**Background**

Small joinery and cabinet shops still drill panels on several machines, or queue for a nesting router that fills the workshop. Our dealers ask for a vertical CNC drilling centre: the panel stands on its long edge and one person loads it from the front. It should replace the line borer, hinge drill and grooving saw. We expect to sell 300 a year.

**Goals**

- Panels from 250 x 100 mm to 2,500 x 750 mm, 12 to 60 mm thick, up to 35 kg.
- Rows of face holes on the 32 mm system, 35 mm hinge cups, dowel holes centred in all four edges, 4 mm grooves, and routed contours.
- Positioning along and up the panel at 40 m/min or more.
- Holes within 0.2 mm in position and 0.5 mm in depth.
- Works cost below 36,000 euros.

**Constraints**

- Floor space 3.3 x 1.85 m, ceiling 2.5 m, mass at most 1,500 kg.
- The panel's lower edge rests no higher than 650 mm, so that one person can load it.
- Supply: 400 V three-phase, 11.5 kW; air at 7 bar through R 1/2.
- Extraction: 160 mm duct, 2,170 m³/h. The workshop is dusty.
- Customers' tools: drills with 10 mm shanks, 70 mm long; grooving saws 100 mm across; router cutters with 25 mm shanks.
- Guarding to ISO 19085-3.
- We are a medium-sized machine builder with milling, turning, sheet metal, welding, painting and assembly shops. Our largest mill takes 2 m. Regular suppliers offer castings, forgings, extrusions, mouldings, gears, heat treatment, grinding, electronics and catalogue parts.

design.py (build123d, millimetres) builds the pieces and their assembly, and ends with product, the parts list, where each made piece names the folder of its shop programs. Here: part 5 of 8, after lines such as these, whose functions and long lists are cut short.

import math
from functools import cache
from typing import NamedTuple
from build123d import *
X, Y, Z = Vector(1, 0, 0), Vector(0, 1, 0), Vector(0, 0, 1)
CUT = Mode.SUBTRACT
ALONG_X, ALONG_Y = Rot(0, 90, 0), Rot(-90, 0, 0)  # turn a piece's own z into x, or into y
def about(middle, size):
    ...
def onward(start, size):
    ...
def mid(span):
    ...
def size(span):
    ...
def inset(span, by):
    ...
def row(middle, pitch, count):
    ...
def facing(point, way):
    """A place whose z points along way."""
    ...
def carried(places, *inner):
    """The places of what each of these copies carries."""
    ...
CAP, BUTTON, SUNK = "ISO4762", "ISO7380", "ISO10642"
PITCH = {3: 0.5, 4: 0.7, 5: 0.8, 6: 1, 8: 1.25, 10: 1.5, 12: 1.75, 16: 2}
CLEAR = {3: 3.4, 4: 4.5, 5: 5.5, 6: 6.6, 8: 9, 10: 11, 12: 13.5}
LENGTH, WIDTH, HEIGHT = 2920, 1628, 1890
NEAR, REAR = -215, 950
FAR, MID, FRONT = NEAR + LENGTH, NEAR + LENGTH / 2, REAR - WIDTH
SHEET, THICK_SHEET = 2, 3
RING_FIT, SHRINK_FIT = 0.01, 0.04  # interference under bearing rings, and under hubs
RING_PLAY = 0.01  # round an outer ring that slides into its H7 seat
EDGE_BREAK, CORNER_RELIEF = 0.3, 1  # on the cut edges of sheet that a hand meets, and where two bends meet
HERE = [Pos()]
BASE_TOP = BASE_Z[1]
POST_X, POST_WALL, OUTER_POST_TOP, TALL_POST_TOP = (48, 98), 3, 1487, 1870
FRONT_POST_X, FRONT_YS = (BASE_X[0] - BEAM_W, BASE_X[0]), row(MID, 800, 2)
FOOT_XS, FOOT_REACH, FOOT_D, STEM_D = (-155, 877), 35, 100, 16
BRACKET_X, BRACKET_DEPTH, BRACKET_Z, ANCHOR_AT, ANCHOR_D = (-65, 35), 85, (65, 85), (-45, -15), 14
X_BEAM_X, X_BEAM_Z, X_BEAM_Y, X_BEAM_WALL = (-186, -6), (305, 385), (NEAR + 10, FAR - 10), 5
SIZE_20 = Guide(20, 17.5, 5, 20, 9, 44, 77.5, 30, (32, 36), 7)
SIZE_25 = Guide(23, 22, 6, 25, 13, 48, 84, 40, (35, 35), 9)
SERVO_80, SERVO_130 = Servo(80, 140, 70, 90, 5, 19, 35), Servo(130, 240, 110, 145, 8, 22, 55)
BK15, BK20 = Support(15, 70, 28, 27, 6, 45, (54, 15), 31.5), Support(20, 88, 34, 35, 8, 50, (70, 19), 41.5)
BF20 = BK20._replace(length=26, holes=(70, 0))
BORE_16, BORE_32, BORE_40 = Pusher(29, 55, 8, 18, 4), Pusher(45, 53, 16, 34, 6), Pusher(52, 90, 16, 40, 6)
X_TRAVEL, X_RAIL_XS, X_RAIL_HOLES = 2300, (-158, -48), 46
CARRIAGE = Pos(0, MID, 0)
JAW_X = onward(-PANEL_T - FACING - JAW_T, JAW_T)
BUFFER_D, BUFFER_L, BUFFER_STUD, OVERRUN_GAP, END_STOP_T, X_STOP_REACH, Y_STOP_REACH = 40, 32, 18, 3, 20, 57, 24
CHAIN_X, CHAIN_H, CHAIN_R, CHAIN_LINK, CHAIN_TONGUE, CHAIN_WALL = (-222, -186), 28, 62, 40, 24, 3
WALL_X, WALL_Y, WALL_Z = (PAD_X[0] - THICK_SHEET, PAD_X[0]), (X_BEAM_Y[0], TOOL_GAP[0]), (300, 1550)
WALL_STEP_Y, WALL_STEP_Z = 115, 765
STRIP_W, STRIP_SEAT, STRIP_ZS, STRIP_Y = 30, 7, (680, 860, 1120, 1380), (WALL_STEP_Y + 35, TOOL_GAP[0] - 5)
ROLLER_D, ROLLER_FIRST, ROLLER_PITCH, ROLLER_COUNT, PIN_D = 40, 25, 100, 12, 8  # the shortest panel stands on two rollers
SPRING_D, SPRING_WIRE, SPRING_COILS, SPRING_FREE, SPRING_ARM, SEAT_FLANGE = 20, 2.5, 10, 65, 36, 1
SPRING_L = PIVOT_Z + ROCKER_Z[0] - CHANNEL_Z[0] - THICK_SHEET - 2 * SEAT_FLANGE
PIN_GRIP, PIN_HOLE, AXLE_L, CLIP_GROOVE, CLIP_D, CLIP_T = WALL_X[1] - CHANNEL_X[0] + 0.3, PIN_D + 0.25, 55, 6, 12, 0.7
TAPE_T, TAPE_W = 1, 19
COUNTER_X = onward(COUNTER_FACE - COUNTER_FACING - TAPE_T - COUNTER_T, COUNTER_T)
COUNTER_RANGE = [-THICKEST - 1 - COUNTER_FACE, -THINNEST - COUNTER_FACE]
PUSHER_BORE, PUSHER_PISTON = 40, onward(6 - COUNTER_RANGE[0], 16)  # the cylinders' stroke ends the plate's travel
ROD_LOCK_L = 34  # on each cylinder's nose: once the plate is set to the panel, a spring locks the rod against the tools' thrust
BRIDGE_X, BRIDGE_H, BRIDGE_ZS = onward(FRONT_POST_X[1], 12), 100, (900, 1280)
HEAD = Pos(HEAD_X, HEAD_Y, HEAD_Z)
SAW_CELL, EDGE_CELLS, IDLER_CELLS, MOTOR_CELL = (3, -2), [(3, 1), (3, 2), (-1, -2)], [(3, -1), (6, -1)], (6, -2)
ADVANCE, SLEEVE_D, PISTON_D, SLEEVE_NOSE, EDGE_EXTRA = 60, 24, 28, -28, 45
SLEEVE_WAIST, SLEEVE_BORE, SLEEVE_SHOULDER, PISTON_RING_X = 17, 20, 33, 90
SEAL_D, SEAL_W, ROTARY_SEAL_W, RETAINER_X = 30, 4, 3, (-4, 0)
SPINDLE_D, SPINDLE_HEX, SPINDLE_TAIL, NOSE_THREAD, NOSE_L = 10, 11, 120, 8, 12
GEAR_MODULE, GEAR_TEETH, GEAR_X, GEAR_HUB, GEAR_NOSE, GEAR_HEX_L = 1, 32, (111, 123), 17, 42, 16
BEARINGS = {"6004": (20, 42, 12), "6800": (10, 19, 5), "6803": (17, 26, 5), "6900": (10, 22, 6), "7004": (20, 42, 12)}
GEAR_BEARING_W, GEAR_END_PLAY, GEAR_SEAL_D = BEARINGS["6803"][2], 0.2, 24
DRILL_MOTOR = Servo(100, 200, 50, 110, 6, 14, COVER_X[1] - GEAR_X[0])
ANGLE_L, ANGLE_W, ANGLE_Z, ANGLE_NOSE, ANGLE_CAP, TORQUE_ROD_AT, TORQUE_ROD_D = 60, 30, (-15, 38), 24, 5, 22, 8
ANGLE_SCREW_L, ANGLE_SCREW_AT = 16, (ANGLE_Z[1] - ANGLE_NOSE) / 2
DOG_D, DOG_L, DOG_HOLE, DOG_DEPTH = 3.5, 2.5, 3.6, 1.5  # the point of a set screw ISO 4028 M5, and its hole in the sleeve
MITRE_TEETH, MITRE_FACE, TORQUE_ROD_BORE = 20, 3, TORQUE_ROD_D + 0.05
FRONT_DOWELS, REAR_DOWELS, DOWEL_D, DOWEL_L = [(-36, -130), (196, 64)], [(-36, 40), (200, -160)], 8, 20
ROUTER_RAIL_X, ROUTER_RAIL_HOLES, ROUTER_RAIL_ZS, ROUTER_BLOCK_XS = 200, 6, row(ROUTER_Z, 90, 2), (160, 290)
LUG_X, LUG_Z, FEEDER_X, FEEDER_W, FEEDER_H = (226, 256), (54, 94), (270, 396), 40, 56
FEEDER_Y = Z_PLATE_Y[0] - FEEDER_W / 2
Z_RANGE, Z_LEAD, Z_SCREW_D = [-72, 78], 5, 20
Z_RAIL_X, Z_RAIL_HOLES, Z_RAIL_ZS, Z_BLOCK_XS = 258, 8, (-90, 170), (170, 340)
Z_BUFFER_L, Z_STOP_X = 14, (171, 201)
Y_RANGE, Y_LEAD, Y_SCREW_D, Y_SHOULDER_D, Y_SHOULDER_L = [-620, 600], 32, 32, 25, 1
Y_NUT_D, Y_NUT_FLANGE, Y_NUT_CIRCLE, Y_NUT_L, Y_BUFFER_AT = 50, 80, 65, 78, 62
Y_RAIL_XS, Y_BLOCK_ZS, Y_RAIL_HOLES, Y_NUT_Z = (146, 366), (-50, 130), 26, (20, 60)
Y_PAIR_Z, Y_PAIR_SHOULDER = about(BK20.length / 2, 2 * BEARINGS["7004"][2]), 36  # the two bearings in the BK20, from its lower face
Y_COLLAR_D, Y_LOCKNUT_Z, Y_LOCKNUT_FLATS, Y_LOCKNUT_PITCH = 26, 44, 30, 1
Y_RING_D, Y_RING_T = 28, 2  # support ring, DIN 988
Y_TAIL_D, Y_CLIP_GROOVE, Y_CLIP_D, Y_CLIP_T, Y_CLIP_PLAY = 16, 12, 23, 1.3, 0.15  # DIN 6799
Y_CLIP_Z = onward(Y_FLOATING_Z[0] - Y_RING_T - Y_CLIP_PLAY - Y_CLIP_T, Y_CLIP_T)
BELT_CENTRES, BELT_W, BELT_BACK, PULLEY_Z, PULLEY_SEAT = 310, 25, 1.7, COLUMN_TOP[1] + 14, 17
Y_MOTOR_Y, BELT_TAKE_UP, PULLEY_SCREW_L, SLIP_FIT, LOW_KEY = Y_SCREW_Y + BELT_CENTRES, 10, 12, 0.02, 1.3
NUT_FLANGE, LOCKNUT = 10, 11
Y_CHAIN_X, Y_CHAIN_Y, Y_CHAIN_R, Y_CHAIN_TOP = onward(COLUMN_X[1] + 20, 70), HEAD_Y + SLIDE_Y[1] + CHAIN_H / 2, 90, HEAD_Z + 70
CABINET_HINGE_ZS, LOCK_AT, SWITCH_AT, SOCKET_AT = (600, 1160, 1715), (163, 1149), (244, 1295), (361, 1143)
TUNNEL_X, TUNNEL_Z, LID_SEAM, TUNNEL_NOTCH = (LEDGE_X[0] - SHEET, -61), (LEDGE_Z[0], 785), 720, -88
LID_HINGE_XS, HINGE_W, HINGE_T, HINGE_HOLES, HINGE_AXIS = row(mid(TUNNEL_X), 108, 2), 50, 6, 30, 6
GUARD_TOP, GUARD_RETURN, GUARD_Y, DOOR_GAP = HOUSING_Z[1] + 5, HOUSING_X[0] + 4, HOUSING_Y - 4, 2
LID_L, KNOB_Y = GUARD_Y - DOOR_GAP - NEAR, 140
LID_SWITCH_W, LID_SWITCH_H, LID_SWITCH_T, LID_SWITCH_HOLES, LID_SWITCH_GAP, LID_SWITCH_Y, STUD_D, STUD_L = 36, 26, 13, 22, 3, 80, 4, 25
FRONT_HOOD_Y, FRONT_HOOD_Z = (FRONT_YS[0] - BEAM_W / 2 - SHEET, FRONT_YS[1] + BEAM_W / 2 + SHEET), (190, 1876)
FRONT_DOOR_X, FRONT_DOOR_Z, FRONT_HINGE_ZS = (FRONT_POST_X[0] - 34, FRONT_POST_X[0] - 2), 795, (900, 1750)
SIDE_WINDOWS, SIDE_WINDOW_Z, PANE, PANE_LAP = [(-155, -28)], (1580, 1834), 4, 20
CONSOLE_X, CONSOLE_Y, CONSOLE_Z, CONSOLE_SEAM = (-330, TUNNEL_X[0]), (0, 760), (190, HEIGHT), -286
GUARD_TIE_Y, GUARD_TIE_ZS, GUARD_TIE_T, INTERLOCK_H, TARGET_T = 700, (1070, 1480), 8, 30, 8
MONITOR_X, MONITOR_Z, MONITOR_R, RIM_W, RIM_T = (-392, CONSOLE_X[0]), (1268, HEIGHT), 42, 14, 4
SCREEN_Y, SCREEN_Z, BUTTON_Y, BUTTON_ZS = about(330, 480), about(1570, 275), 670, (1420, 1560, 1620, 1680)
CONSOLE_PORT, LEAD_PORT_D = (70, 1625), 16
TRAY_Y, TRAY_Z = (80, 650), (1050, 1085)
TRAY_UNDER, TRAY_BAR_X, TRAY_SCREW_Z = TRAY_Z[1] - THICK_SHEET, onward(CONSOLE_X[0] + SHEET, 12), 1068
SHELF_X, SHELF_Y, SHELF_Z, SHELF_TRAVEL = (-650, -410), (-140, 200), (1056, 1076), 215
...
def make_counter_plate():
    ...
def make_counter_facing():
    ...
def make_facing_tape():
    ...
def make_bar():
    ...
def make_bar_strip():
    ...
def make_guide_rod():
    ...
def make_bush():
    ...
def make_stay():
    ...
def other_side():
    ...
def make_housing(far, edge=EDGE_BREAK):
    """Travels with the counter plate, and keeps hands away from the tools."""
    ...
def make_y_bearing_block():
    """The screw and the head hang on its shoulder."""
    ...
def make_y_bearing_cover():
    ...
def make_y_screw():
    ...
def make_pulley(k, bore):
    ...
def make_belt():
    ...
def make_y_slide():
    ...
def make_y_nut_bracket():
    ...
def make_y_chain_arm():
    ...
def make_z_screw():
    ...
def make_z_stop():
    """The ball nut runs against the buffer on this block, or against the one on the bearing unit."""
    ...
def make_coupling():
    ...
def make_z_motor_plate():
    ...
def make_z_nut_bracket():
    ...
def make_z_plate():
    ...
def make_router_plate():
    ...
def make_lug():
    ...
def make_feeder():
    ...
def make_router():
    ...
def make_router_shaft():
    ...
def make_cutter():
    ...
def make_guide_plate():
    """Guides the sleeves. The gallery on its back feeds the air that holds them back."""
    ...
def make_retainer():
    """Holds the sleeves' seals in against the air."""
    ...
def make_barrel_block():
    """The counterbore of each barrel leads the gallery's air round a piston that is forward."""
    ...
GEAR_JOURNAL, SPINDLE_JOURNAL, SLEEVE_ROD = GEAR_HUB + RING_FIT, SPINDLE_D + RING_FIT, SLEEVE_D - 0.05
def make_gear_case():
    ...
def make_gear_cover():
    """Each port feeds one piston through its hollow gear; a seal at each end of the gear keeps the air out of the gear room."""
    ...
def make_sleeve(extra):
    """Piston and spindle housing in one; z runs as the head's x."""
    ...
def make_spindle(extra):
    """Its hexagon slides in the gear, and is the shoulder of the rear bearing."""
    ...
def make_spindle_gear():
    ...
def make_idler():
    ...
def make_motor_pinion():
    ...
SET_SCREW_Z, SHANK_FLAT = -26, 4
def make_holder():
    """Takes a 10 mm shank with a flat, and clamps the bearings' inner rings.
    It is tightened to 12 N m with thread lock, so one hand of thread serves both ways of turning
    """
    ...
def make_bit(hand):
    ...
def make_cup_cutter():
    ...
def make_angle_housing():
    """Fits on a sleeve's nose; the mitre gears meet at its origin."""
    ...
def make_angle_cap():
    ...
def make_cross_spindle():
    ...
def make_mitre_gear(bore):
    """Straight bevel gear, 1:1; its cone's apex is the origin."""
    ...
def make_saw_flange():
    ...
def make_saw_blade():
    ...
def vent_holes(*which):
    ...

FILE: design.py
# ---------------------------------------------------------------- tunnel and front hood
def make_guard(far, edge=EDGE_BREAK):
    """Front and end of the clamp's tunnel, and front of the counter-pressure unit. Its top flange keeps fingers from the edge of the travelling housing"""
    x, end, low_top = TUNNEL_X[0], FRONT_HOOD_Y[0] - 1, LID_SEAM - DOOR_GAP / 2
    with BuildPart() as part:
        fold([(x, end), (x, NEAR), (TUNNEL_X[1], NEAR)], "z", (TUNNEL_Z[0], low_top))
        pan((x, GUARD_RETURN), (GUARD_Y, end), (TUNNEL_Z[1] + 5, GUARD_TOP), "x", 0, (True, False, False, True))
        block(onward(x, SHEET), (GUARD_Y + RELIEF + 2, end), (low_top, TUNNEL_Z[1] + 5))
        block(onward(x, SHEET), about(GUARD_Y - 40, 20), onward(low_top, DOOR_GAP))  # the lid rests on this
        block((TUNNEL_NOTCH, TUNNEL_X[1]), onward(NEAR, SHEET), (TUNNEL_Z[0], X_BEAM_Z[1]), mode=CUT)
        for screws in (GUARD_SCREWS, CONSOLE_SCREWS, TIE_SCREWS):
            clearance(screws)
        sink(PLUGS[1:2], 12, (-SHEET, 0))
        sink(SWITCH_STUDS[:2], STUD_D, (0, SHEET))
        if far:
            other_side()
        nut_holes("Infeed guard" if far else "Outfeed guard")
        break_edges(part, edge)
    return part.part


def make_lid(edge=EDGE_BREAK):
    with BuildPart() as part:
        pan(about(0, size(TUNNEL_X)), (0, LID_L), (DOOR_GAP / 2, TUNNEL_Z[1] - LID_SEAM), "z", 1)
        nut_holes("Tunnel lid", LIDS)
        sink(seen_from(TARGET_STUDS, LIDS), STUD_D, (0, SHEET))
        break_edges(part, edge)
    return part.part


def make_lid_switch():
    """The switch and its coded target have the same case."""
    with BuildPart() as part:
        block(about(0, LID_SWITCH_W), about(0, LID_SWITCH_H), (0, LID_SWITCH_T), 2)
        bores([(x, 0, 0) for x in about(0, LID_SWITCH_HOLES)], Z, CLEAR[STUD_D], LID_SWITCH_T)
    return part.part


def make_knob():
    with BuildPart() as part:
        turned((0, -6), (5, -6), (5, 0), (12, 0), (12, 6), (26, 10), (26, 17), (18, 21), (0, 21))
    return part.part


def make_hinge_leaf(moving):
    """Polyamide hinge 50 x 50; the fixed leaf has the outer knuckles and the pin."""
    half, knuckle = HINGE_W / 2, 10
    with BuildPart() as part:
        block((-half, -0.5) if moving else (0.5, half), (-half, half), (0, HINGE_T), 3)
        bores([(0, -half if moving else -knuckle - 0.1, HINGE_AXIS)], Y, 2 * HINGE_AXIS + 0.4, HINGE_W if moving else 2 * knuckle + 0.2)
        if moving:
            block((-HINGE_AXIS - 1, -1), (-knuckle, knuckle), (0, HINGE_T))
            pegs([(0, -knuckle, HINGE_AXIS)], Y, 2 * HINGE_AXIS - 0.2, 2 * knuckle)
            bores([(0, -half, HINGE_AXIS)], Y, 5.1, HINGE_W)
        else:
            pegs([(0, -half, HINGE_AXIS), (0, knuckle + 0.1, HINGE_AXIS)], Y, 2 * HINGE_AXIS - 0.2, half - knuckle - 0.1)
            pegs([(0, -half, HINGE_AXIS)], Y, 5, HINGE_W)
        countersinks(leaf_spots(HERE, moving), 5, HINGE_T)
    return part.part


FRONT_ROOF_Z, FRONT_ROOF_END = FRONT_HOOD_Z[1] - SHEET, POST_X[1] - 2


def make_front_side(edge=EDGE_BREAK):
    x, notch = FRONT_POST_X[0], WALL_Z[1] + 3
    with BuildPart() as part:
        prism([(x, FRONT_HOOD_Z[0]), (TUNNEL_X[0], FRONT_HOOD_Z[0]), (TUNNEL_X[0], notch, 4), (FRONT_ROOF_END, notch), (FRONT_ROOF_END, FRONT_ROOF_Z), (x, FRONT_ROOF_Z)], "y", about(0, SHEET))
        for window in SIDE_WINDOWS:
            block(window, about(0, SHEET), SIDE_WINDOW_Z, 6, "y", CUT)
        clearance(HOOD_SIDE_SCREWS[0], HOOD_SIDES[:1])
        sink(seen_from(POST_HINGE_SCREWS, HOOD_SIDES[1:]), CLEAR[5], (-HINGE_T - SHEET, -HINGE_T))
        break_edges(part, edge)
    return part.part


def make_side_pane():
    with BuildPart() as part:
        block(inset(SIDE_WINDOWS[0], -PANE_LAP), about(0, PANE), inset(SIDE_WINDOW_Z, -PANE_LAP), 6, "y")
    return part.part


def make_window_tape():
    with BuildPart() as part:
        block(inset(SIDE_WINDOWS[0], -PANE_LAP), about(0, TAPE_T), inset(SIDE_WINDOW_Z, -PANE_LAP), 6, "y")
        block(inset(SIDE_WINDOWS[0], TAPE_W - PANE_LAP), about(0, TAPE_T), inset(SIDE_WINDOW_Z, TAPE_W - PANE_LAP), 6, "y", CUT)
    return part.part


def make_front_roof(edge=EDGE_BREAK):
    with BuildPart() as part:
        fold([(FRONT_POST_X[0], FRONT_ROOF_Z), (FRONT_ROOF_END, FRONT_ROOF_Z), (FRONT_ROOF_END, HEIGHT)], "y", FRONT_HOOD_Y)  # the lip closes the step to the roof behind
        break_edges(part, edge)
    return part.part


def make_apron(edge=EDGE_BREAK):
    with BuildPart() as part:
        block((FRONT_POST_X[0] - SHEET, FRONT_POST_X[0]), FRONT_HOOD_Y, (FRONT_HOOD_Z[0], FRONT_DOOR_Z - DOOR_GAP), 3, "x")
        clearance(APRON_SCREWS)
        break_edges(part, edge)
    return part.part


WINDOW_Y, WINDOW_Z = inset(FRONT_HOOD_Y, 150), (FRONT_DOOR_Z + 110, FRONT_HOOD_Z[1] - 130)

def make_front_door(edge=EDGE_BREAK):
    with BuildPart() as part:
        pan(FRONT_DOOR_X, FRONT_HOOD_Y, (FRONT_DOOR_Z, FRONT_HOOD_Z[1]), "x", 0)
        block(onward(FRONT_DOOR_X[0], SHEET), WINDOW_Y, WINDOW_Z, 40, "x", CUT)
        nut_holes("Front door")
        clearance(HANDLE_SCREWS)
        clearance(TARGET_SCREWS)
        break_edges(part, edge)
    return part.part


def make_door_tape():
    x = onward(FRONT_DOOR_X[0] + SHEET, TAPE_T)
    with BuildPart() as part:
        block(x, inset(WINDOW_Y, -PANE_LAP), inset(WINDOW_Z, -PANE_LAP), 40 + PANE_LAP, "x")
        block(x, inset(WINDOW_Y, TAPE_W - PANE_LAP), inset(WINDOW_Z, TAPE_W - PANE_LAP), 40 + PANE_LAP - TAPE_W, "x", CUT)
    return part.part


def make_front_pane():
    with BuildPart() as part:
        block(onward(FRONT_DOOR_X[0] + SHEET + TAPE_T, PANE), inset(WINDOW_Y, -PANE_LAP), inset(WINDOW_Z, -PANE_LAP), 20, "x")
    return part.part


def make_handle():
    z = [p[2] for p in HANDLE_SCREWS.points]
    x, y = FRONT_DOOR_X[0], about(FRONT_YS[0], 20)
    with BuildPart() as part:
        prism([(x, z[0] - 10), (x - 42, z[0] - 10, 20), (x - 42, z[1] + 10, 20), (x, z[1] + 10), (x, z[1] - 10), (x - 28, z[1] - 10, 8), (x - 28, z[0] + 10, 8), (x, z[0] + 10)], "y", y)
        threads(HANDLE_SCREWS, through=2)
    return part.part


TARGET_X = onward(FRONT_DOOR_X[0] + SHEET, TARGET_T)


def make_interlock():
    """Holds the shut door by its magnet, and reports it on two channels."""
    with BuildPart() as part:
        block((TARGET_X[1] - mid(FRONT_POST_X), 20), about(0, 110), (0, INTERLOCK_H), 3)
        clearance(INTERLOCK_SCREWS, [INTERLOCK])
    return part.part


def make_target():
    with BuildPart() as part:
        block(TARGET_X, onward(INTERLOCK.position.Y, INTERLOCK_H), about(INTERLOCK.position.Z, 110), 3, "x")
        threads(TARGET_SCREWS, through=1)
    return part.part


# ---------------------------------------------------------------- console
BOX_X, CONSOLE_DOOR_X = (CONSOLE_SEAM + DOOR_GAP / 2, CONSOLE_X[1]), (CONSOLE_X[0], CONSOLE_SEAM - DOOR_GAP / 2)


def make_console_box(edge=EDGE_BREAK):
    with BuildPart() as part:
        pan(BOX_X, CONSOLE_Y, CONSOLE_Z, "x", 1)
        far_side = (CONSOLE_Y[1] - SHEET, CONSOLE_Y[1])
        for z in inset(CONSOLE_Z, 200):  # the door shuts on these
            block((CONSOLE_DOOR_X[1], BOX_X[0]), far_side, about(z, 20))
        break_edges(part, edge)
        block(onward(CONSOLE_X[0] + LOCK_DEPTHS[1], 4), far_side, about(LOCK_AT[1], 60), mode=CUT)  # takes the lock's cam
        nut_holes("Console box")
        for screws in (CONSOLE_SCREWS, CONSOLE_TOP_SCREWS, TIE_SCREWS):
            clearance(screws)
        vent_holes(0)
        sink(TUBE_SOCKETS[:1], ENTRY_HOLE, (-SHEET, 0))
        sink(LEAD_PORTS[:1], LEAD_PORT_D, (-SHEET, 0))
    return part.part


def make_console_door(edge=EDGE_BREAK):
    with BuildPart() as part:
        pan(CONSOLE_DOOR_X, CONSOLE_Y, CONSOLE_Z, "x", 0)
        break_edges(part, edge)
        block(onward(CONSOLE_X[0], SHEET), inset(CONSOLE_Y, 60), inset(MONITOR_Z, 100), 20, "x", CUT)
        nut_holes("Console door")
        clearance(TRAY_SCREWS)
        clearance(SHELL_SCREWS)
        sink([CONSOLE_LOCK, KEY_SWITCH], PANEL_HOLE, (-SHEET, 0))
        sink(LEAD_PORTS[1:], LEAD_PORT_D, (-SHEET, 0))
    return part.part


def make_monitor_shell(edge=EDGE_BREAK):
    (x0, x1), (z0, z1) = MONITOR_X, MONITOR_Z
    with BuildPart() as part:
        fold([(x1, z1 - 30), (x1, z1), (x0, z1, MONITOR_R - SHEET), (x0, z0), (x1, z0), (x1, z0 + 30)], "y", inset(CONSOLE_Y, RIM_T))
        for y in (onward(CONSOLE_Y[0], 14), onward(CONSOLE_Y[1] - 14, 14)):  # lets the cheeks in
            block((x1 - RELIEF - 2, x1), y, MONITOR_Z, mode=CUT)
        block(onward(x0, SHEET), SCREEN_Y, SCREEN_Z, 4, "x", CUT)
        sink([STOP_BUTTON] + PUSH_BUTTONS, PANEL_HOLE, (-SHEET, 0))
        clearance(SCREEN_SCREWS)
        nut_holes("Monitor shell")
        break_edges(part, edge)
    return part.part


def make_rim(edge=EDGE_BREAK):
    (x0, x1), (z0, z1) = MONITOR_X, MONITOR_Z
    with BuildPart() as part:
        prism([(x0, z0), (x0 + RIM_W, z0), (x0 + RIM_W, z1 - RIM_W, MONITOR_R - RIM_W), (x1, z1 - RIM_W), (x1, z1), (x0, z1, MONITOR_R)], "y", about(0, RIM_T))
        break_edges(part, edge, RIM_T)
    return part.part


def make_cheek_tape():
    (x0, x1), (z0, z1), a, b = MONITOR_X, MONITOR_Z, RIM_W - 10, RIM_W - 1
    with BuildPart() as part:
        prism([(x0 + a, z0 + a), (x0 + b, z0 + a), (x0 + b, z1 - b, MONITOR_R - b), (x1 - a, z1 - b), (x1 - a, z1 - a), (x0 + a, z1 - a, MONITOR_R - a)], "y", about(0, TAPE_T))
    return part.part


def make_cheek():
    x0, x1, (z0, z1) = MONITOR_X[0] + SHEET + 0.5, MONITOR_X[1] - 0.5, inset(MONITOR_Z, SHEET + 0.5)
    with BuildPart() as part:
        prism([(x0, z0, 3), (x1, z0), (x1, z1), (x0, z1, MONITOR_R - SHEET)], "y", about(0, PANE))
    return part.part


def make_screen():
    x = MONITOR_X[0] + SHEET
    with BuildPart() as part:
        block(onward(x, 40), inset(SCREEN_Y, -20), inset(SCREEN_Z, -20), 6, "x")
        block((x - 1.5, x), inset(SCREEN_Y, 0.5), inset(SCREEN_Z, 0.5), 4, "x")
        threads(SCREEN_SCREWS, through=2)
    return part.part


def make_tray(edge=EDGE_BREAK):
    with BuildPart() as part:
        pan((FRONT, CONSOLE_X[0]), TRAY_Y, TRAY_Z, "z", 1, (True, True, False, True), THICK_SHEET)
        nut_holes("Keyboard tray")
        break_edges(part, edge, THICK_SHEET)
    return part.part


def make_tray_bar():
    """Leads a lean on the tray across the door's skin to its flanges."""
    with BuildPart() as part:
        block(TRAY_BAR_X, inset(CONSOLE_Y, RELIEF + 1), about(TRAY_SCREW_Z + 4, 40))
        clearance(TRAY_SCREWS)
    return part.part


def make_runner():
    drop = TRAY_UNDER - SHELF_Z[0]
    with BuildPart() as part:
        fold([(16, -drop), (-0.5, -drop), (-0.5, 0), (-22, 0)], "y", about(0, size(RUNNER_Y)))
        nut_holes("Shelf runner", RUNNERS)
    return part.part


def make_shelf(edge=EDGE_BREAK):
    with BuildPart() as part:
        pan(inset(SHELF_X, 2), SHELF_Y, SHELF_Z, "z", 1, (True, True, True, False))
        d, z = SHELF_STOP.d, SHELF_STOP.points[0][2]
        block((SHELF_X[1] - 2 - SHEET, SHELF_X[1]), (SHELF_PIN_Y - SHELF_TRAVEL - d / 2, SHELF_PIN_Y + d / 2), about(z, SHELF_SLOT), 2.5, "x", CUT)
        break_edges(part, edge)
    return part.part


def make_glide():
    """Keeps the shelf down on its runner."""
    with BuildPart() as part:
        block((3, 11), about(0, size(RUNNER_Y)), (SHELF_Z[1] + 0.3 - TRAY_UNDER, 0))
    return part.part


def make_mat():
    with BuildPart() as part:
        block(inset(SHELF_X, 12), (SHELF_Y[0] + 12, TRAY_Y[0] - 4), onward(SHELF_Z[1], 2), 10)
    return part.part


def make_keyboard():
    (x0, x1), z = KEYBOARD_X, TRAY_Z[1]
    with BuildPart() as part:
        prism([(x0, z), (x1, z), (x1, z + 16, 3), (x0, z + 10, 3)], "y", KEYBOARD_Y)
        for k, x in enumerate(row(mid(KEYBOARD_X) + 2, 21, 6)):
            with Locations(*[(x, y, z + 13 + 0.8 * k) for y in row(mid(KEYBOARD_Y), 21, 21)]):
                Box(17, 17, 8)
    return part.part


def make_mouse():
    with BuildPart() as part:
        for z, length, width in ((0, 100, 56), (10, 104, 60), (24, 80, 46), (32, 36, 20)):
            with BuildSketch(Plane.XY.offset(z)):
                Ellipse(length / 2, width / 2)
        loft()
    return part.part


# ---------------------------------------------------------------- copies
SHAPES, COPIES = {}, {}


def many(name, places, shape):
    SHAPES[name], COPIES[name] = shape, [place * shape for place in places]
    return COPIES[name]


def screwed(name, screws):
    return many(name, screws.places, make_screw(screws.standard, screws.d, screws.length))


def every(*names):
    return [f"{name}-{k + 1}" for name in names for k in range(len(COPIES[name]))]


def some(name, *numbers):
    return [f"{name}-{k}" for k in numbers]


def copy_of(label):
    name, _, k = label.rpartition("-")
    return COPIES[name][int(k) - 1]


@cache
def extent(label):
    box = copy_of(label).bounding_box(optimal=False)
    return tuple(box.min), tuple(box.max)


def meet(a, b, gap=0.2):
    return all(p <= s + gap and r <= q + gap for p, q, r, s in zip(*extent(a), *extent(b)))


def joined(how, first, *others):
    """Joins each copy of the first piece to the copies of the others that it meets."""
    return [[a, b, how] for a in every(first) for b in every(*others) if meet(a, b)]


def tapped(name, d):
    """The bores of diameter d in a bought piece, as its threads."""
    found = []
    for face in SHAPES[name].faces().filter_by(GeomType.CYLINDER):
        if abs(2 * face.geom_adaptor().Cylinder().Radius() - d) < 0.01 and face.is_circular_concave:
            axis = face.axis_of_rotation
            steps = [(Vector(v) - axis.position).dot(axis.direction) for v in face.vertices()]
            ends = [[round(c, 2) for c in axis.position + axis.direction * s] for s in (min(steps), max(steps))]
            found.append({"male": False, "d": d, "pitch": PITCH[d], "from": ends[0], "to": ends[1]})
    return found


def nose_threads(*ends):
    return [{"male": True, "d": NOSE_THREAD, "pitch": PITCH[NOSE_THREAD], "from": [0, 0, z + way * 2.5], "to": [0, 0, z + way * NOSE_L]} for z, way in ends]


def panel_thread(d, male=True, place=Pos(), pitch=1.5):
    """The thread behind a device's panel, or that of its ring nut."""
    ends = [list((place * Pos(0, 0, z)).position) for z in (-SHEET, -THREAD_L if male else -SHEET - NUT_H)]
    return [{"male": male, "d": d, "pitch": pitch, "from": ends[0], "to": ends[1]}]


def locknut_thread(male, z):
    return [{"male": male, "d": BK20.journal, "pitch": Y_LOCKNUT_PITCH, "from": [0, 0, z], "to": [0, 0, PULLEY_Z if male else z + LOCKNUT]}]


def nose_nut(end):
    return {"male": False, "d": NOSE_THREAD, "pitch": PITCH[NOSE_THREAD], "from": [0, 0, 0], "to": [0, 0, end]}


def labels(items):
    return [label for item in items for label in (every(item) if item in COPIES else [item])]


def put(way, travel, *items):
    """One step of assembly."""
    return [{"put": labels(items), "from": list(way), "travel": travel}]


def each(way, travel, *items):
    return [step for label in labels(items) for step in put(way, travel, label)]


def axial(travel, *items):
    """Puts copies in along their own z, from its + side if travel is positive."""
    ways = {}
    for label in labels(items):
        way = Plane(copy_of(label).location).z_dir * math.copysign(1, travel)
        ways.setdefault(tuple(round(c, 4) + 0.0 for c in way), []).append(label)
    return [step for way, group in ways.items() for step in put(way, abs(travel), *group)]


def singly(travel, *items):
    return [step for label in labels(items) for step in axial(travel, label)]


def screw(*items):
    return [step for item in items for step in axial(1 - round(SHAPES[item].bounding_box().min.Z), item)]


def led(item, *path):
    """Puts a copy or a group in by several straight moves, given from its place outward."""
    return [{"put": labels([item]), "path": [list(move) for move in path]}]


def screw_rails(name, shift):
    """The blocks are slid aside for the screws that they cover."""
    blocks, along = every(f"{name} block"), Plane(COPIES[f"{name} rail"][0].location).y_dir
    covered = {a for a in every(f"{name} rail screw") for b in blocks if meet(a, b, 5)}
    slid = {label: list(along * shift * (1 if k % 2 else -1)) for k, label in enumerate(blocks)}
    return axial(36, *[label for label in every(f"{name} rail screw") if label not in covered]) + [{**axial(36, *sorted(covered))[0], "aside": slid}]


def first(*items):
    return [{"put": labels(items)}]


def aside(name, *steps):
    return [{"group": name, "steps": [step for part in steps for step in part]}]


def way(body, *corners, r=40):
    """The points of a cable that is tied down on one body: straight runs, and a bend at each corner."""
    corners = [Vector(c) for c in corners]
    corners = [b for a, b in zip([None] + corners, corners) if a is None or (b - a).length > 1]
    legs = [b - a for a, b in zip(corners, corners[1:])]
    points = [(corners[0], legs[0])]
    for corner, a, b in zip(corners[1:], legs, legs[1:]):
        cut = min(r, 0.48 * a.length * (2 if a is legs[0] else 1), 0.48 * b.length * (2 if b is legs[-1] else 1))
        points += [(corner - a.normalized() * cut, a), (corner + b.normalized() * cut, b)]
    return [[body, [round(c, 1) for c in p], [round(c, 3) for c in d.normalized()]] for p, d in points + [(corners[-1], legs[-1])]]


def cable(d, finish, *ways):
    return {"d": d, "finish": finish, "through": [p for points in ways for p in points]}


def hinge(name, on, moves, place, axis=Z, **more):
    """A hinge about an axis of a place."""
    return {"name": name, "type": "hinge", "on": on, "moves": moves, "at": list(place.position), "axis": list((place * Pos(axis)).position - place.position), **more}


def slide(name, on, moves, place, axis, span, **more):
    return {"name": name, "type": "slide", "on": on, "moves": moves, "at": list(place.position), "axis": list(axis), "range": list(span), **more}


GREY, BLACK, WHITE, ALU, OLIVE = "#b4b7b8 paint", "#1c1d1f paint", "#e2e2de paint", "aluminium", "#8f8a70 anodised aluminium"

if __name__ == "__main__":
    assembly = Compound(children=[
        *many("End beam", END_BEAMS, make_end_beam()),  # End beam
        *many("Base cap", BASE_CAPS, make_base_cap()),  # Base cap
        *many("Long beam", LONG_BEAMS, make_long_beam()),  # Long beam
        *many("Cross beam", CROSS_BEAMS, make_cross_beam()),  # Cross beam
        *many("Short beam", SHORT_BEAMS, make_short_beam()),  # Short beam
        *many("Pedestal", PEDESTALS, make_pedestal()),  # Pedestal
        *many("Tie", TIES, make_tie()),  # Tie
        *many("Foot bracket", FOOT_BRACKETS, make_foot_bracket()),  # Foot bracket
        *many("Levelling foot", FEET, make_foot()),  # Levelling foot
        *many("Foot nut", carried(FEET, Pos(0, 0, BRACKET_Z[0] - 14.8)), make_nut(STEM_D, 24, 14.8)),  # Foot nut
        *many("X beam", X_BEAMS, make_x_beam()),  # X beam
        *many("X beam neck", HERE, make_x_beam_neck()),  # X beam neck
        *many("X end stop", X_BUFFERS, make_end_stop(X_STOP_REACH)),  # X end stop
        *many("X beam cap", X_BEAM_CAPS, make_x_beam_cap()),  # X beam cap
        *many("Ledge", HERE, make_ledge()),  # Ledge
        *many("Front rail seat", X_SEATS, make_x_seat(0)),  # Front rail seat
        *many("Rear rail seat", X_SEATS, make_x_seat(1)),  # Rear rail seat
        *many("Outer post", OUTER_POSTS, make_outer_post()),  # Outer post
        *many("Post cap", carried(OUTER_POSTS, Pos(0, 0, OUTER_POST_TOP - BASE_TOP)), make_post_cap()),  # Post cap
        *many("Inner post", INNER_POSTS, make_inner_post()),  # Inner post
        *many("Lock post", FRONT_POSTS[:1], make_front_post(0)),  # Lock post
        *many("Hinge post", FRONT_POSTS[1:], make_front_post(1)),  # Hinge post
        *many("Wall pad", WALL_PADS, make_wall_pad()),  # Wall pad
        *many("Bridge", BRIDGES, make_bridge()),  # Bridge
        *many("Guard tie", GUARD_TIES, make_guard_tie()),  # Guard tie
        *many("Column foot", HERE, make_column_foot()),  # Column foot
        *many("Column", HERE, make_column()),  # Column
        *many("Column top", HERE, make_column_top()),  # Column top
        *many("Y rail seat", Y_SEATS, make_y_seat()),  # Y rail seat
        *many("Y end stop", Y_BUFFERS, make_end_stop(Y_STOP_REACH)),  # Y end stop
        *many("X rail", X_RAILS, make_rail(SIZE_20, X_RAIL_HOLES)),  # X rail
        *many("X block", X_BLOCKS, make_block(SIZE_20)),  # X block
        *screwed("X rail screw", X_RAIL_SCREWS),  # X rail screw
        *many("Rack", HERE, make_rack()),  # Rack
        *screwed("Rack screw", RACK_SCREWS),  # Rack screw
        *many("Rail end block", RAIL_ENDS, make_rail_end()),  # Rail end block
        *screwed("Rail end screw", RAIL_END_SCREWS),  # Rail end screw
        *many("End buffer", X_BUFFERS + Y_BUFFERS, make_buffer()),  # End buffer
        *many("Carriage plate", [CARRIAGE], make_carriage_plate()),  # Carriage plate
        *screwed("X block screw", X_BLOCK_SCREWS),  # X block screw
        *many("Gearbox", [X_DRIVE], make_gearbox()),  # Gearbox
        *many("Gearbox input", [X_DRIVE], make_gearbox_input()),  # Gearbox input
        *many("Gearbox output", [X_DRIVE], make_gearbox_output()),  # Gearbox output
        *screwed("Gearbox screw", GEARBOX_SCREWS),  # Gearbox screw
        *many("X pinion", [X_DRIVE], make_pinion()),  # X pinion
        *many("X motor", [X_MOTOR], make_motor(SERVO_80)),  # X motor
        *many("X motor shaft", [X_MOTOR], make_motor_shaft(SERVO_80)),  # X motor shaft
        *screwed("X motor screw", X_MOTOR_SCREWS),  # X motor screw
        *screwed("Gearbox hub screw", GEARBOX_HUB_SCREW),  # Gearbox hub screw
        *many("Clamp foot", [CARRIAGE], make_clamp_foot()),  # Clamp foot
        *screwed("Clamp foot screw", CLAMP_FOOT_SCREWS),  # Clamp foot screw
        *many("Throat", [CARRIAGE], make_throat()),  # Throat
        *many("Datum jaw", [CARRIAGE], make_datum_jaw()),  # Datum jaw
        *screwed("Datum screw", DATUM_SCREWS),  # Datum screw
        *many("Clamp cylinder", [CARRIAGE], make_clamp_cylinder()),  # Clamp cylinder
        *many("Clamp ram", [CARRIAGE], make_clamp_ram()),  # Clamp ram
        *screwed("Clamp screw", CLAMP_SCREWS),  # Clamp screw
        *many("Clamp jaw", [CARRIAGE], make_jaw()),  # Clamp jaw
        *screwed("Jaw screw", JAW_SCREWS),  # Jaw screw
        *many("Jaw facing", [CARRIAGE, CARRIAGE * Pos(JAW_X[1], 0, 0)], make_jaw_facing()),  # Jaw facing
        *many("Chain arm", [CARRIAGE], make_chain_arm()),  # Chain arm
        *screwed("Chain arm screw, thread lock", CHAIN_ARM_SCREWS),  # Chain arm screw, thread lock
        *many("X chain end", X_CHAIN_ENDS, make_chain_end(size(CHAIN_X))),  # X chain end
        *screwed("X chain screw", X_CHAIN_SCREWS[0]),  # X chain screw
        *screwed("X chain arm screw", X_CHAIN_SCREWS[1]),  # X chain arm screw
        *many("Panel", [CARRIAGE], make_panel()),  # Panel
        *many("Back wall", WALLS, make_wall()),  # Back wall
        *screwed("Wall screw", WALL_SCREWS),  # Wall screw
        *many("Gap cover", GAP_COVERS, make_gap_cover()),  # Gap cover
        *many("Gap cover screw", GAP_SCREWS[0].places + GAP_SCREWS[1].places, make_screw(BUTTON, 6, 16)),  # Gap cover screw
        *many("Slide strip", STRIPS, make_strip(STRIPS, size(STRIP_Y), STRIP_W)),  # Slide strip
        *many("Low bar", LOW_BARS, make_strip(LOW_BARS, STRIP_W, WALL_STEP_Z - 20 - WALL_Z[0])),  # Low bar
        *many("High bar", HIGH_BARS, make_strip(HIGH_BARS, STRIP_W, WALL_Z[1] - WALL_STEP_Z - 15)),  # High bar
        *screwed("Strip screw, thread lock", STRIP_SCREWS),  # Strip screw, thread lock
        *many("Roller channel", CHANNELS, make_channel()),  # Roller channel
        *many("Channel cap", CHANNEL_CAPS, make_channel_cap()),  # Channel cap
        *screwed("Channel screw", CHANNEL_SCREWS),  # Channel screw
        *many("Rocker", ROCKERS, make_rocker()),  # Rocker
        *many("Rocker pin", PIN_HEADS, make_rocker_pin()),  # Rocker pin
        *many("Pin clip", carried(PIN_HEADS, Pos(0, 0, PIN_GRIP)), make_e_clip(CLIP_GROOVE, CLIP_D, CLIP_T)),  # Pin clip
        *many("Roller", ROLLERS, make_roller()),  # Roller
        *many("Roller axle", carried(ROLLERS, Pos(0, 0, -AXLE_L / 2)), make_dowel(PIN_D, AXLE_L)),  # Roller axle
        *many("Roller spring", SPRINGS, make_ring(SPRING_D - 2 * SPRING_WIRE, SPRING_D, SPRING_L)),  # Roller spring
        *many("Spring seat", SPRING_SEATS, make_spring_seat()),  # Spring seat
        *many("Stop cylinder", [STOP], make_cylinder(BORE_32, True)),  # Stop cylinder
        *many("Stop pin", [STOP], make_rod(BORE_32.rod, (6 - BORE_32.length, 13))),  # Stop pin
        *screwed("Stop screw", STOP_SCREWS),  # Stop screw
        *many("Panel sensor", [PANEL_SENSOR], make_sensor()),  # Panel sensor
        *screwed("Sensor screw", SENSOR_SCREWS),  # Sensor screw
        *many("Linear bush", BUSHES, make_bush()),  # Linear bush
        *screwed("Bush screw", BUSH_SCREWS),  # Bush screw
        *many("Counter cylinder", PUSHERS, make_cylinder(BORE_40._replace(length=BORE_40.length + ROD_LOCK_L), False, (PUSHER_BORE, (6, PUSHER_PISTON[1] + COUNTER_RANGE[1])))),  # Counter cylinder
        *many("Counter rod", PUSHERS, make_rod(BORE_40.rod, (PUSHER_PISTON[0], COUNTER_X[0] - BRIDGE_X[1]), 8, (PUSHER_BORE - 0.1, PUSHER_PISTON))),  # Counter rod
        *screwed("Counter cylinder screw", PUSHER_SCREWS),  # Counter cylinder screw
        *many("Guide rod", GUIDE_RODS, make_guide_rod()),  # Guide rod
        *many("Counter plate", HERE, make_counter_plate()),  # Counter plate
        *many("Counter facing", HERE, make_counter_facing()),  # Counter facing
        *many("Facing tape", [Pos(0, y, 0) for y in row(MID, 106, 6)], make_facing_tape()),  # Facing tape
        *screwed("Rod screw", ROD_SCREWS),  # Rod screw
        *many("Counter bar", BARS, make_bar()),  # Counter bar
        *screwed("Bar screw", BAR_SCREWS),  # Bar screw
        *many("Pressure strip", BAR_STRIPS, make_bar_strip()),  # Pressure strip
        *screwed("Pressure strip screw, thread lock", BAR_STRIP_SCREWS),  # Pressure strip screw, thread lock
        *many("Housing stay", STAYS, make_stay()),  # Housing stay
        *many("Outfeed housing", HERE, make_housing(False)),  # Outfeed housing
        *many("Infeed housing", HERE, make_housing(True)),  # Infeed housing

        *many("Housing screw", HOUSING_SCREWS[0].places + HOUSING_SCREWS[1].places, make_screw(BUTTON, 6, 16)),  # Housing screw
        *screwed("Stay screw", STAY_SCREWS),  # Stay screw
        *many("Y rail", Y_RAILS, make_rail(SIZE_25, Y_RAIL_HOLES)),  # Y rail
        *many("Y block", Y_BLOCKS, make_block(SIZE_25)),  # Y block
        *screwed("Y rail screw", Y_RAIL_SCREWS),  # Y rail screw
        *many("Y bearing block", Y_SUPPORTS[1:], make_y_bearing_block()),  # Y bearing block
        *many("Y fixed bearing outer", Y_PAIR, make_bearing_ring("7004", True)),  # Y fixed bearing outer
        *many("Y fixed bearing inner", Y_PAIR, make_bearing_ring("7004", False)),  # Y fixed bearing inner
        *many("Y bearing cover", Y_SUPPORTS[1:], make_y_bearing_cover()),  # Y bearing cover
        *screwed("Y cover screw", Y_COVER_SCREWS),  # Y cover screw
        *many("Y collar", [Y_SUPPORTS[1] * Pos(0, 0, Y_PAIR_Z[1])], make_ring(BK20.journal + 0.1, Y_COLLAR_D, Y_LOCKNUT_Z - Y_PAIR_Z[1])),  # Y collar
        *many("Y locknut", [Y_SUPPORTS[1] * Pos(0, 0, Y_LOCKNUT_Z)], make_nut(BK20.journal, Y_LOCKNUT_FLATS, LOCKNUT)),  # Y locknut
        *many("Y floating housing", Y_SUPPORTS[:1], make_support(BF20, BEARINGS["6004"][1] + RING_PLAY)),  # Y floating housing
        *many("Y floating bearing outer", [Y_FLOATING], make_bearing_ring("6004", True)),  # Y floating bearing outer
        *many("Y floating bearing inner", [Y_FLOATING], make_bearing_ring("6004", False)),  # Y floating bearing inner
        *many("Y support ring", [Y_SCREW * Pos(0, 0, Y_CLIP_Z[1])], make_ring(BF20.journal + 0.1, Y_RING_D, Y_RING_T)),  # Y support ring
        *many("Y clip", [Y_SCREW * Pos(0, 0, Y_CLIP_Z[0])], make_e_clip(Y_CLIP_GROOVE, Y_CLIP_D, Y_CLIP_T)),  # Y clip
        *many("Y support screw", Y_FLOATING_SCREWS.places + Y_SUPPORT_SCREWS.places, make_screw(CAP, BK20.screw, BK20.screw_l)),  # Y support screw
        *many("Y ball screw", [Y_SCREW], make_y_screw()),  # Y ball screw
        *many("Y ball nut", [Y_NUT], make_ball_nut(Y_SCREW_D, Y_NUT_D, Y_NUT_FLANGE, Y_NUT_CIRCLE, Y_NUT_SCREWS.d, Y_NUT_L)),  # Y ball nut
        *many("Y nut bracket", [HEAD], make_y_nut_bracket()),  # Y nut bracket
        *screwed("Y nut screw", Y_NUT_SCREWS),  # Y nut screw
        *many("Y slide", [HEAD], make_y_slide()),  # Y slide
        *screwed("Y block screw", Y_BLOCK_SCREWS),  # Y block screw
        *screwed("Y bracket screw", Y_BRACKET_SCREWS),  # Y bracket screw
        *many("Y motor", [Y_MOTOR], make_motor(SERVO_130)),  # Y motor
        *many("Y motor shaft", [Y_MOTOR], make_motor_shaft(SERVO_130, -SLIP_FIT, True)),  # Y motor shaft
        *screwed("Y motor screw", Y_MOTOR_SCREWS),  # Y motor screw
        *many("Y motor washer", Y_MOTOR_WASHERS, make_ring(8.4, 16, 1.6)),  # Y motor washer
        *many("Y motor nut", carried(Y_MOTOR_WASHERS, Pos(0, 0, 1.6)), make_lock_nut()),  # Y motor nut
        *many("Screw pulley", PULLEYS[:1], make_pulley(0, PULLEY_SEAT)),  # Screw pulley
        *many("Motor pulley", PULLEYS[1:], make_pulley(1, SERVO_130.shaft)),  # Motor pulley
        *many("Pulley set screw", PULLEY_SCREWS, make_set_screw(6, PULLEY_SCREW_L)),  # Pulley set screw
        *many("Y belt", [Y_SCREW * Pos(0, 0, PULLEY_Z + 3)], make_belt()),  # Y belt
        *many("Y chain arm", HERE, make_y_chain_arm()),  # Y chain arm
        *screwed("Y chain arm screw", Y_CHAIN_ARM_SCREWS),  # Y chain arm screw
        *many("Y chain end", Y_CHAIN_ENDS, make_chain_end(size(Y_CHAIN_X))),  # Y chain end
        *many("Y chain screw", Y_CHAIN_SCREWS[0].places + Y_CHAIN_SCREWS[1].places, make_screw(BUTTON, 5, 10)),  # Y chain screw
        *many("Z rail", Z_RAILS, make_rail(SIZE_20, Z_RAIL_HOLES)),  # Z rail
        *many("Z block", Z_BLOCKS, make_block(SIZE_20)),  # Z block
        *screwed("Z rail screw", Z_RAIL_SCREWS),  # Z rail screw
        *many("Z bearing block", [Z_SUPPORT], make_support(BK15)),  # Z bearing block
        *many("Z bearing", [Z_SUPPORT], make_race(BK15)),  # Z bearing
        *screwed("Z support screw", Z_SUPPORT_SCREWS),  # Z support screw
        *many("Z end stop", [HEAD], make_z_stop()),  # Z end stop
        *screwed("Z stop screw", Z_STOP_SCREWS),  # Z stop screw
        *many("Z buffer", Z_BUFFERS, make_ring(24, 36, Z_BUFFER_L)),  # Z buffer
        *many("Z ball screw", [Z_SCREW], make_z_screw()),  # Z ball screw
        *many("Z ball nut", [Z_NUT], make_ball_nut(Z_SCREW_D, 36, 58, 47, 5, 41)),  # Z ball nut
        *many("Z nut bracket", [HEAD], make_z_nut_bracket()),  # Z nut bracket
        *screwed("Z nut screw", Z_NUT_SCREWS),  # Z nut screw
        *many("Z coupling", [Z_SCREW], make_coupling()),  # Z coupling
        *screwed("Coupling screw", COUPLING_SCREWS),  # Coupling screw
        *many("Z motor plate", [HEAD], make_z_motor_plate()),  # Z motor plate
        *screwed("Z motor plate screw", Z_PLATE_SCREWS),  # Z motor plate screw
        *many("Z motor", [Z_MOTOR], make_motor(SERVO_80)),  # Z motor
        *many("Z motor shaft", [Z_MOTOR], make_motor_shaft(SERVO_80)),  # Z motor shaft
        *screwed("Z motor screw", Z_MOTOR_SCREWS),  # Z motor screw
        *many("Z plate", [HEAD], make_z_plate()),  # Z plate
        *screwed("Z block screw", Z_BLOCK_SCREWS),  # Z block screw
        *screwed("Z bracket screw", Z_BRACKET_SCREWS),  # Z bracket screw
        *many("Router rail", ROUTER_RAILS, make_rail(SIZE_20, ROUTER_RAIL_HOLES)),  # Router rail
        *many("Router block", ROUTER_BLOCKS, make_block(SIZE_20)),  # Router block
        *screwed("Router rail screw", ROUTER_RAIL_SCREWS),  # Router rail screw
        *many("Router plate", [HEAD], make_router_plate()),  # Router plate
        *screwed("Router block screw", ROUTER_BLOCK_SCREWS),  # Router block screw
        *many("Router lug", [HEAD], make_lug()),  # Router lug
        *screwed("Lug screw", LUG_SCREWS),  # Lug screw
        *screwed("Lug rod screw", LUG_ROD_SCREW),  # Lug rod screw
        *many("Router cylinder", [HEAD], make_feeder()),  # Router cylinder
        *many("Router cylinder rod", [HEAD * facing((LUG_X[1], FEEDER_Y, mid(LUG_Z)), -X)], make_rod(16, (LUG_X[1] + 8 - FEEDER_X[1], 0), 8)),  # Router cylinder rod
        *screwed("Router cylinder screw", FEEDER_SCREWS),  # Router cylinder screw
        *many("Router", [ROUTER], make_router()),  # Router
        *many("Router shaft", [ROUTER], make_router_shaft()),  # Router shaft
        *screwed("Router screw", ROUTER_SCREWS),  # Router screw
        *many("Router cutter", [ROUTER], make_cutter()),  # Router cutter
        *many("Guide plate", [HEAD], make_guide_plate()),  # Guide plate
        *many("Barrel block", [HEAD], make_barrel_block()),  # Barrel block
        *many("Gear case", [HEAD], make_gear_case()),  # Gear case
        *many("Gear cover", [HEAD], make_gear_cover()),  # Gear cover
        *many("Block dowel", STACK_DOWELS, make_dowel(DOWEL_D, DOWEL_L)),  # Block dowel
        *screwed("Guide plate screw", GUIDE_PLATE_SCREWS),  # Guide plate screw
        *screwed("Gear cover screw", GEAR_COVER_SCREWS),  # Gear cover screw
        *screwed("Block mount screw", BLOCK_MOUNT_SCREWS),  # Block mount screw
        *many("Sleeve seal", SPINDLES, make_ring(SLEEVE_D - 1, SEAL_D, SEAL_W)),  # Sleeve seal
        *many("Seal retainer", [HEAD], make_retainer()),  # Seal retainer
        *screwed("Retainer screw", RETAINER_SCREWS),  # Retainer screw
        *many("Spindle seal", SPINDLE_SEALS, make_rotary_seal(SPINDLE_D, SLEEVE_WAIST)),  # Spindle seal
        *many("Gear seal", GEAR_SEALS, make_rotary_seal(GEAR_HUB, GEAR_SEAL_D)),  # Gear seal
        *many("Drill sleeve", SLEEVES[:-len(EDGE_CELLS)], make_sleeve(0)),  # Drill sleeve
        *many("Edge sleeve", SLEEVES[-len(EDGE_CELLS):], make_sleeve(EDGE_EXTRA)),  # Edge sleeve
        *many("Piston ring", carried(SPINDLES, Pos(0, 0, PISTON_RING_X)), make_o_ring(SLEEVE_D + 0.3, 2)),  # Piston ring
        *many("Drill spindle", SHORT_SPINDLES, make_spindle(0)),  # Drill spindle
        *many("Edge spindle", LONG_SPINDLES, make_spindle(EDGE_EXTRA)),  # Edge spindle
        *many("Spindle bearing outer", SPINDLE_BEARINGS, make_bearing_ring("6800", True)),  # Spindle bearing outer
        *many("Spindle bearing inner", SPINDLE_BEARINGS, make_bearing_ring("6800", False)),  # Spindle bearing inner
        *many("Spindle gear", SPINDLES, make_spindle_gear()),  # Spindle gear
        *many("Idler gear", [cell_place(c) for c in IDLER_CELLS], make_idler()),  # Idler gear
        *many("Gear bearing outer", GEAR_BEARINGS, make_bearing_ring("6803", True)),  # Gear bearing outer
        *many("Gear bearing inner", GEAR_BEARINGS, make_bearing_ring("6803", False)),  # Gear bearing inner
        *many("Drill motor", [DRILL_DRIVE], make_motor(DRILL_MOTOR, True)),  # Drill motor
        *many("Drill motor shaft", [DRILL_DRIVE], make_motor_shaft(DRILL_MOTOR, SHRINK_FIT, True)),  # Drill motor shaft
        *many("Drill motor pinion", [DRILL_DRIVE], make_motor_pinion()),  # Drill motor pinion
        *screwed("Drill motor screw", DRILL_MOTOR_SCREWS),  # Drill motor screw
        *many("Bit holder", HOLDERS, make_holder()),  # Bit holder
        *many("Bit set screw", carried(HOLDERS, Pos(SHANK_FLAT + 5, 0, SET_SCREW_Z) * ALONG_X), make_set_screw(5, 5)),  # Bit set screw
        *many("Cup cutter", HOLDERS[:1], make_cup_cutter()),  # Cup cutter
        *many("Right-hand bit", [p for p, left in zip(HOLDERS[1:], LEFT_HAND[1:]) if not left], make_bit(1)),  # Right-hand bit
        *many("Left-hand bit", [p for p, left in zip(HOLDERS, LEFT_HAND) if left], make_bit(-1)),  # Left-hand bit
        *many("Angle housing", ANGLE_HEADS, make_angle_housing()),  # Angle housing
        *many("Angle set screw", carried(ANGLE_HEADS, Pos(DOG_DEPTH - SLEEVE_ROD / 2 - ANGLE_SCREW_L, 0, ANGLE_NOSE + ANGLE_SCREW_AT) * Rot(0, -90, 0)), make_dog_screw(5, ANGLE_SCREW_L)),  # Angle set screw
        *many("Saw torque rod", carried(ANGLE_HEADS[:1], Pos(TORQUE_ROD_AT, 0, ANGLE_NOSE)), make_dowel(TORQUE_ROD_D, 110)),  # Saw torque rod
        *many("Edge torque rod", carried(ANGLE_HEADS[1:], Pos(TORQUE_ROD_AT, 0, ANGLE_NOSE)), make_dowel(TORQUE_ROD_D, 160)),  # Edge torque rod
        *many("Angle cap", CROSS_ENDS, make_angle_cap()),  # Angle cap
        *many("Angle cap screw", ANGLE_CAP_SCREWS, make_screw(SUNK, 3, 12)),  # Angle cap screw
        *many("Cross spindle", carried(ANGLE_HEADS, ALONG_X), make_cross_spindle()),  # Cross spindle
        *many("Cross bearing outer", CROSS_ENDS, make_bearing_ring("6900", True)),  # Cross bearing outer
        *many("Cross bearing inner", CROSS_ENDS, make_bearing_ring("6900", False)),  # Cross bearing inner
        *many("Input mitre gear", ANGLE_HEADS, make_mitre_gear(NOSE_THREAD)),  # Input mitre gear
        *many("Cross mitre gear", carried(ANGLE_HEADS, ALONG_X * Rot(0, 0, 180 / MITRE_TEETH)), make_mitre_gear(SPINDLE_D - RING_FIT)),  # Cross mitre gear
        *many("Saw spindle nut", [CROSS_ENDS[0] * Rot(180, 0, 0)], make_lock_nut()),  # Saw spindle nut
        *many("Saw flange", [SAW], make_saw_flange()),  # Saw flange
        *many("Saw blade", [SAW], make_saw_blade()),  # Saw blade
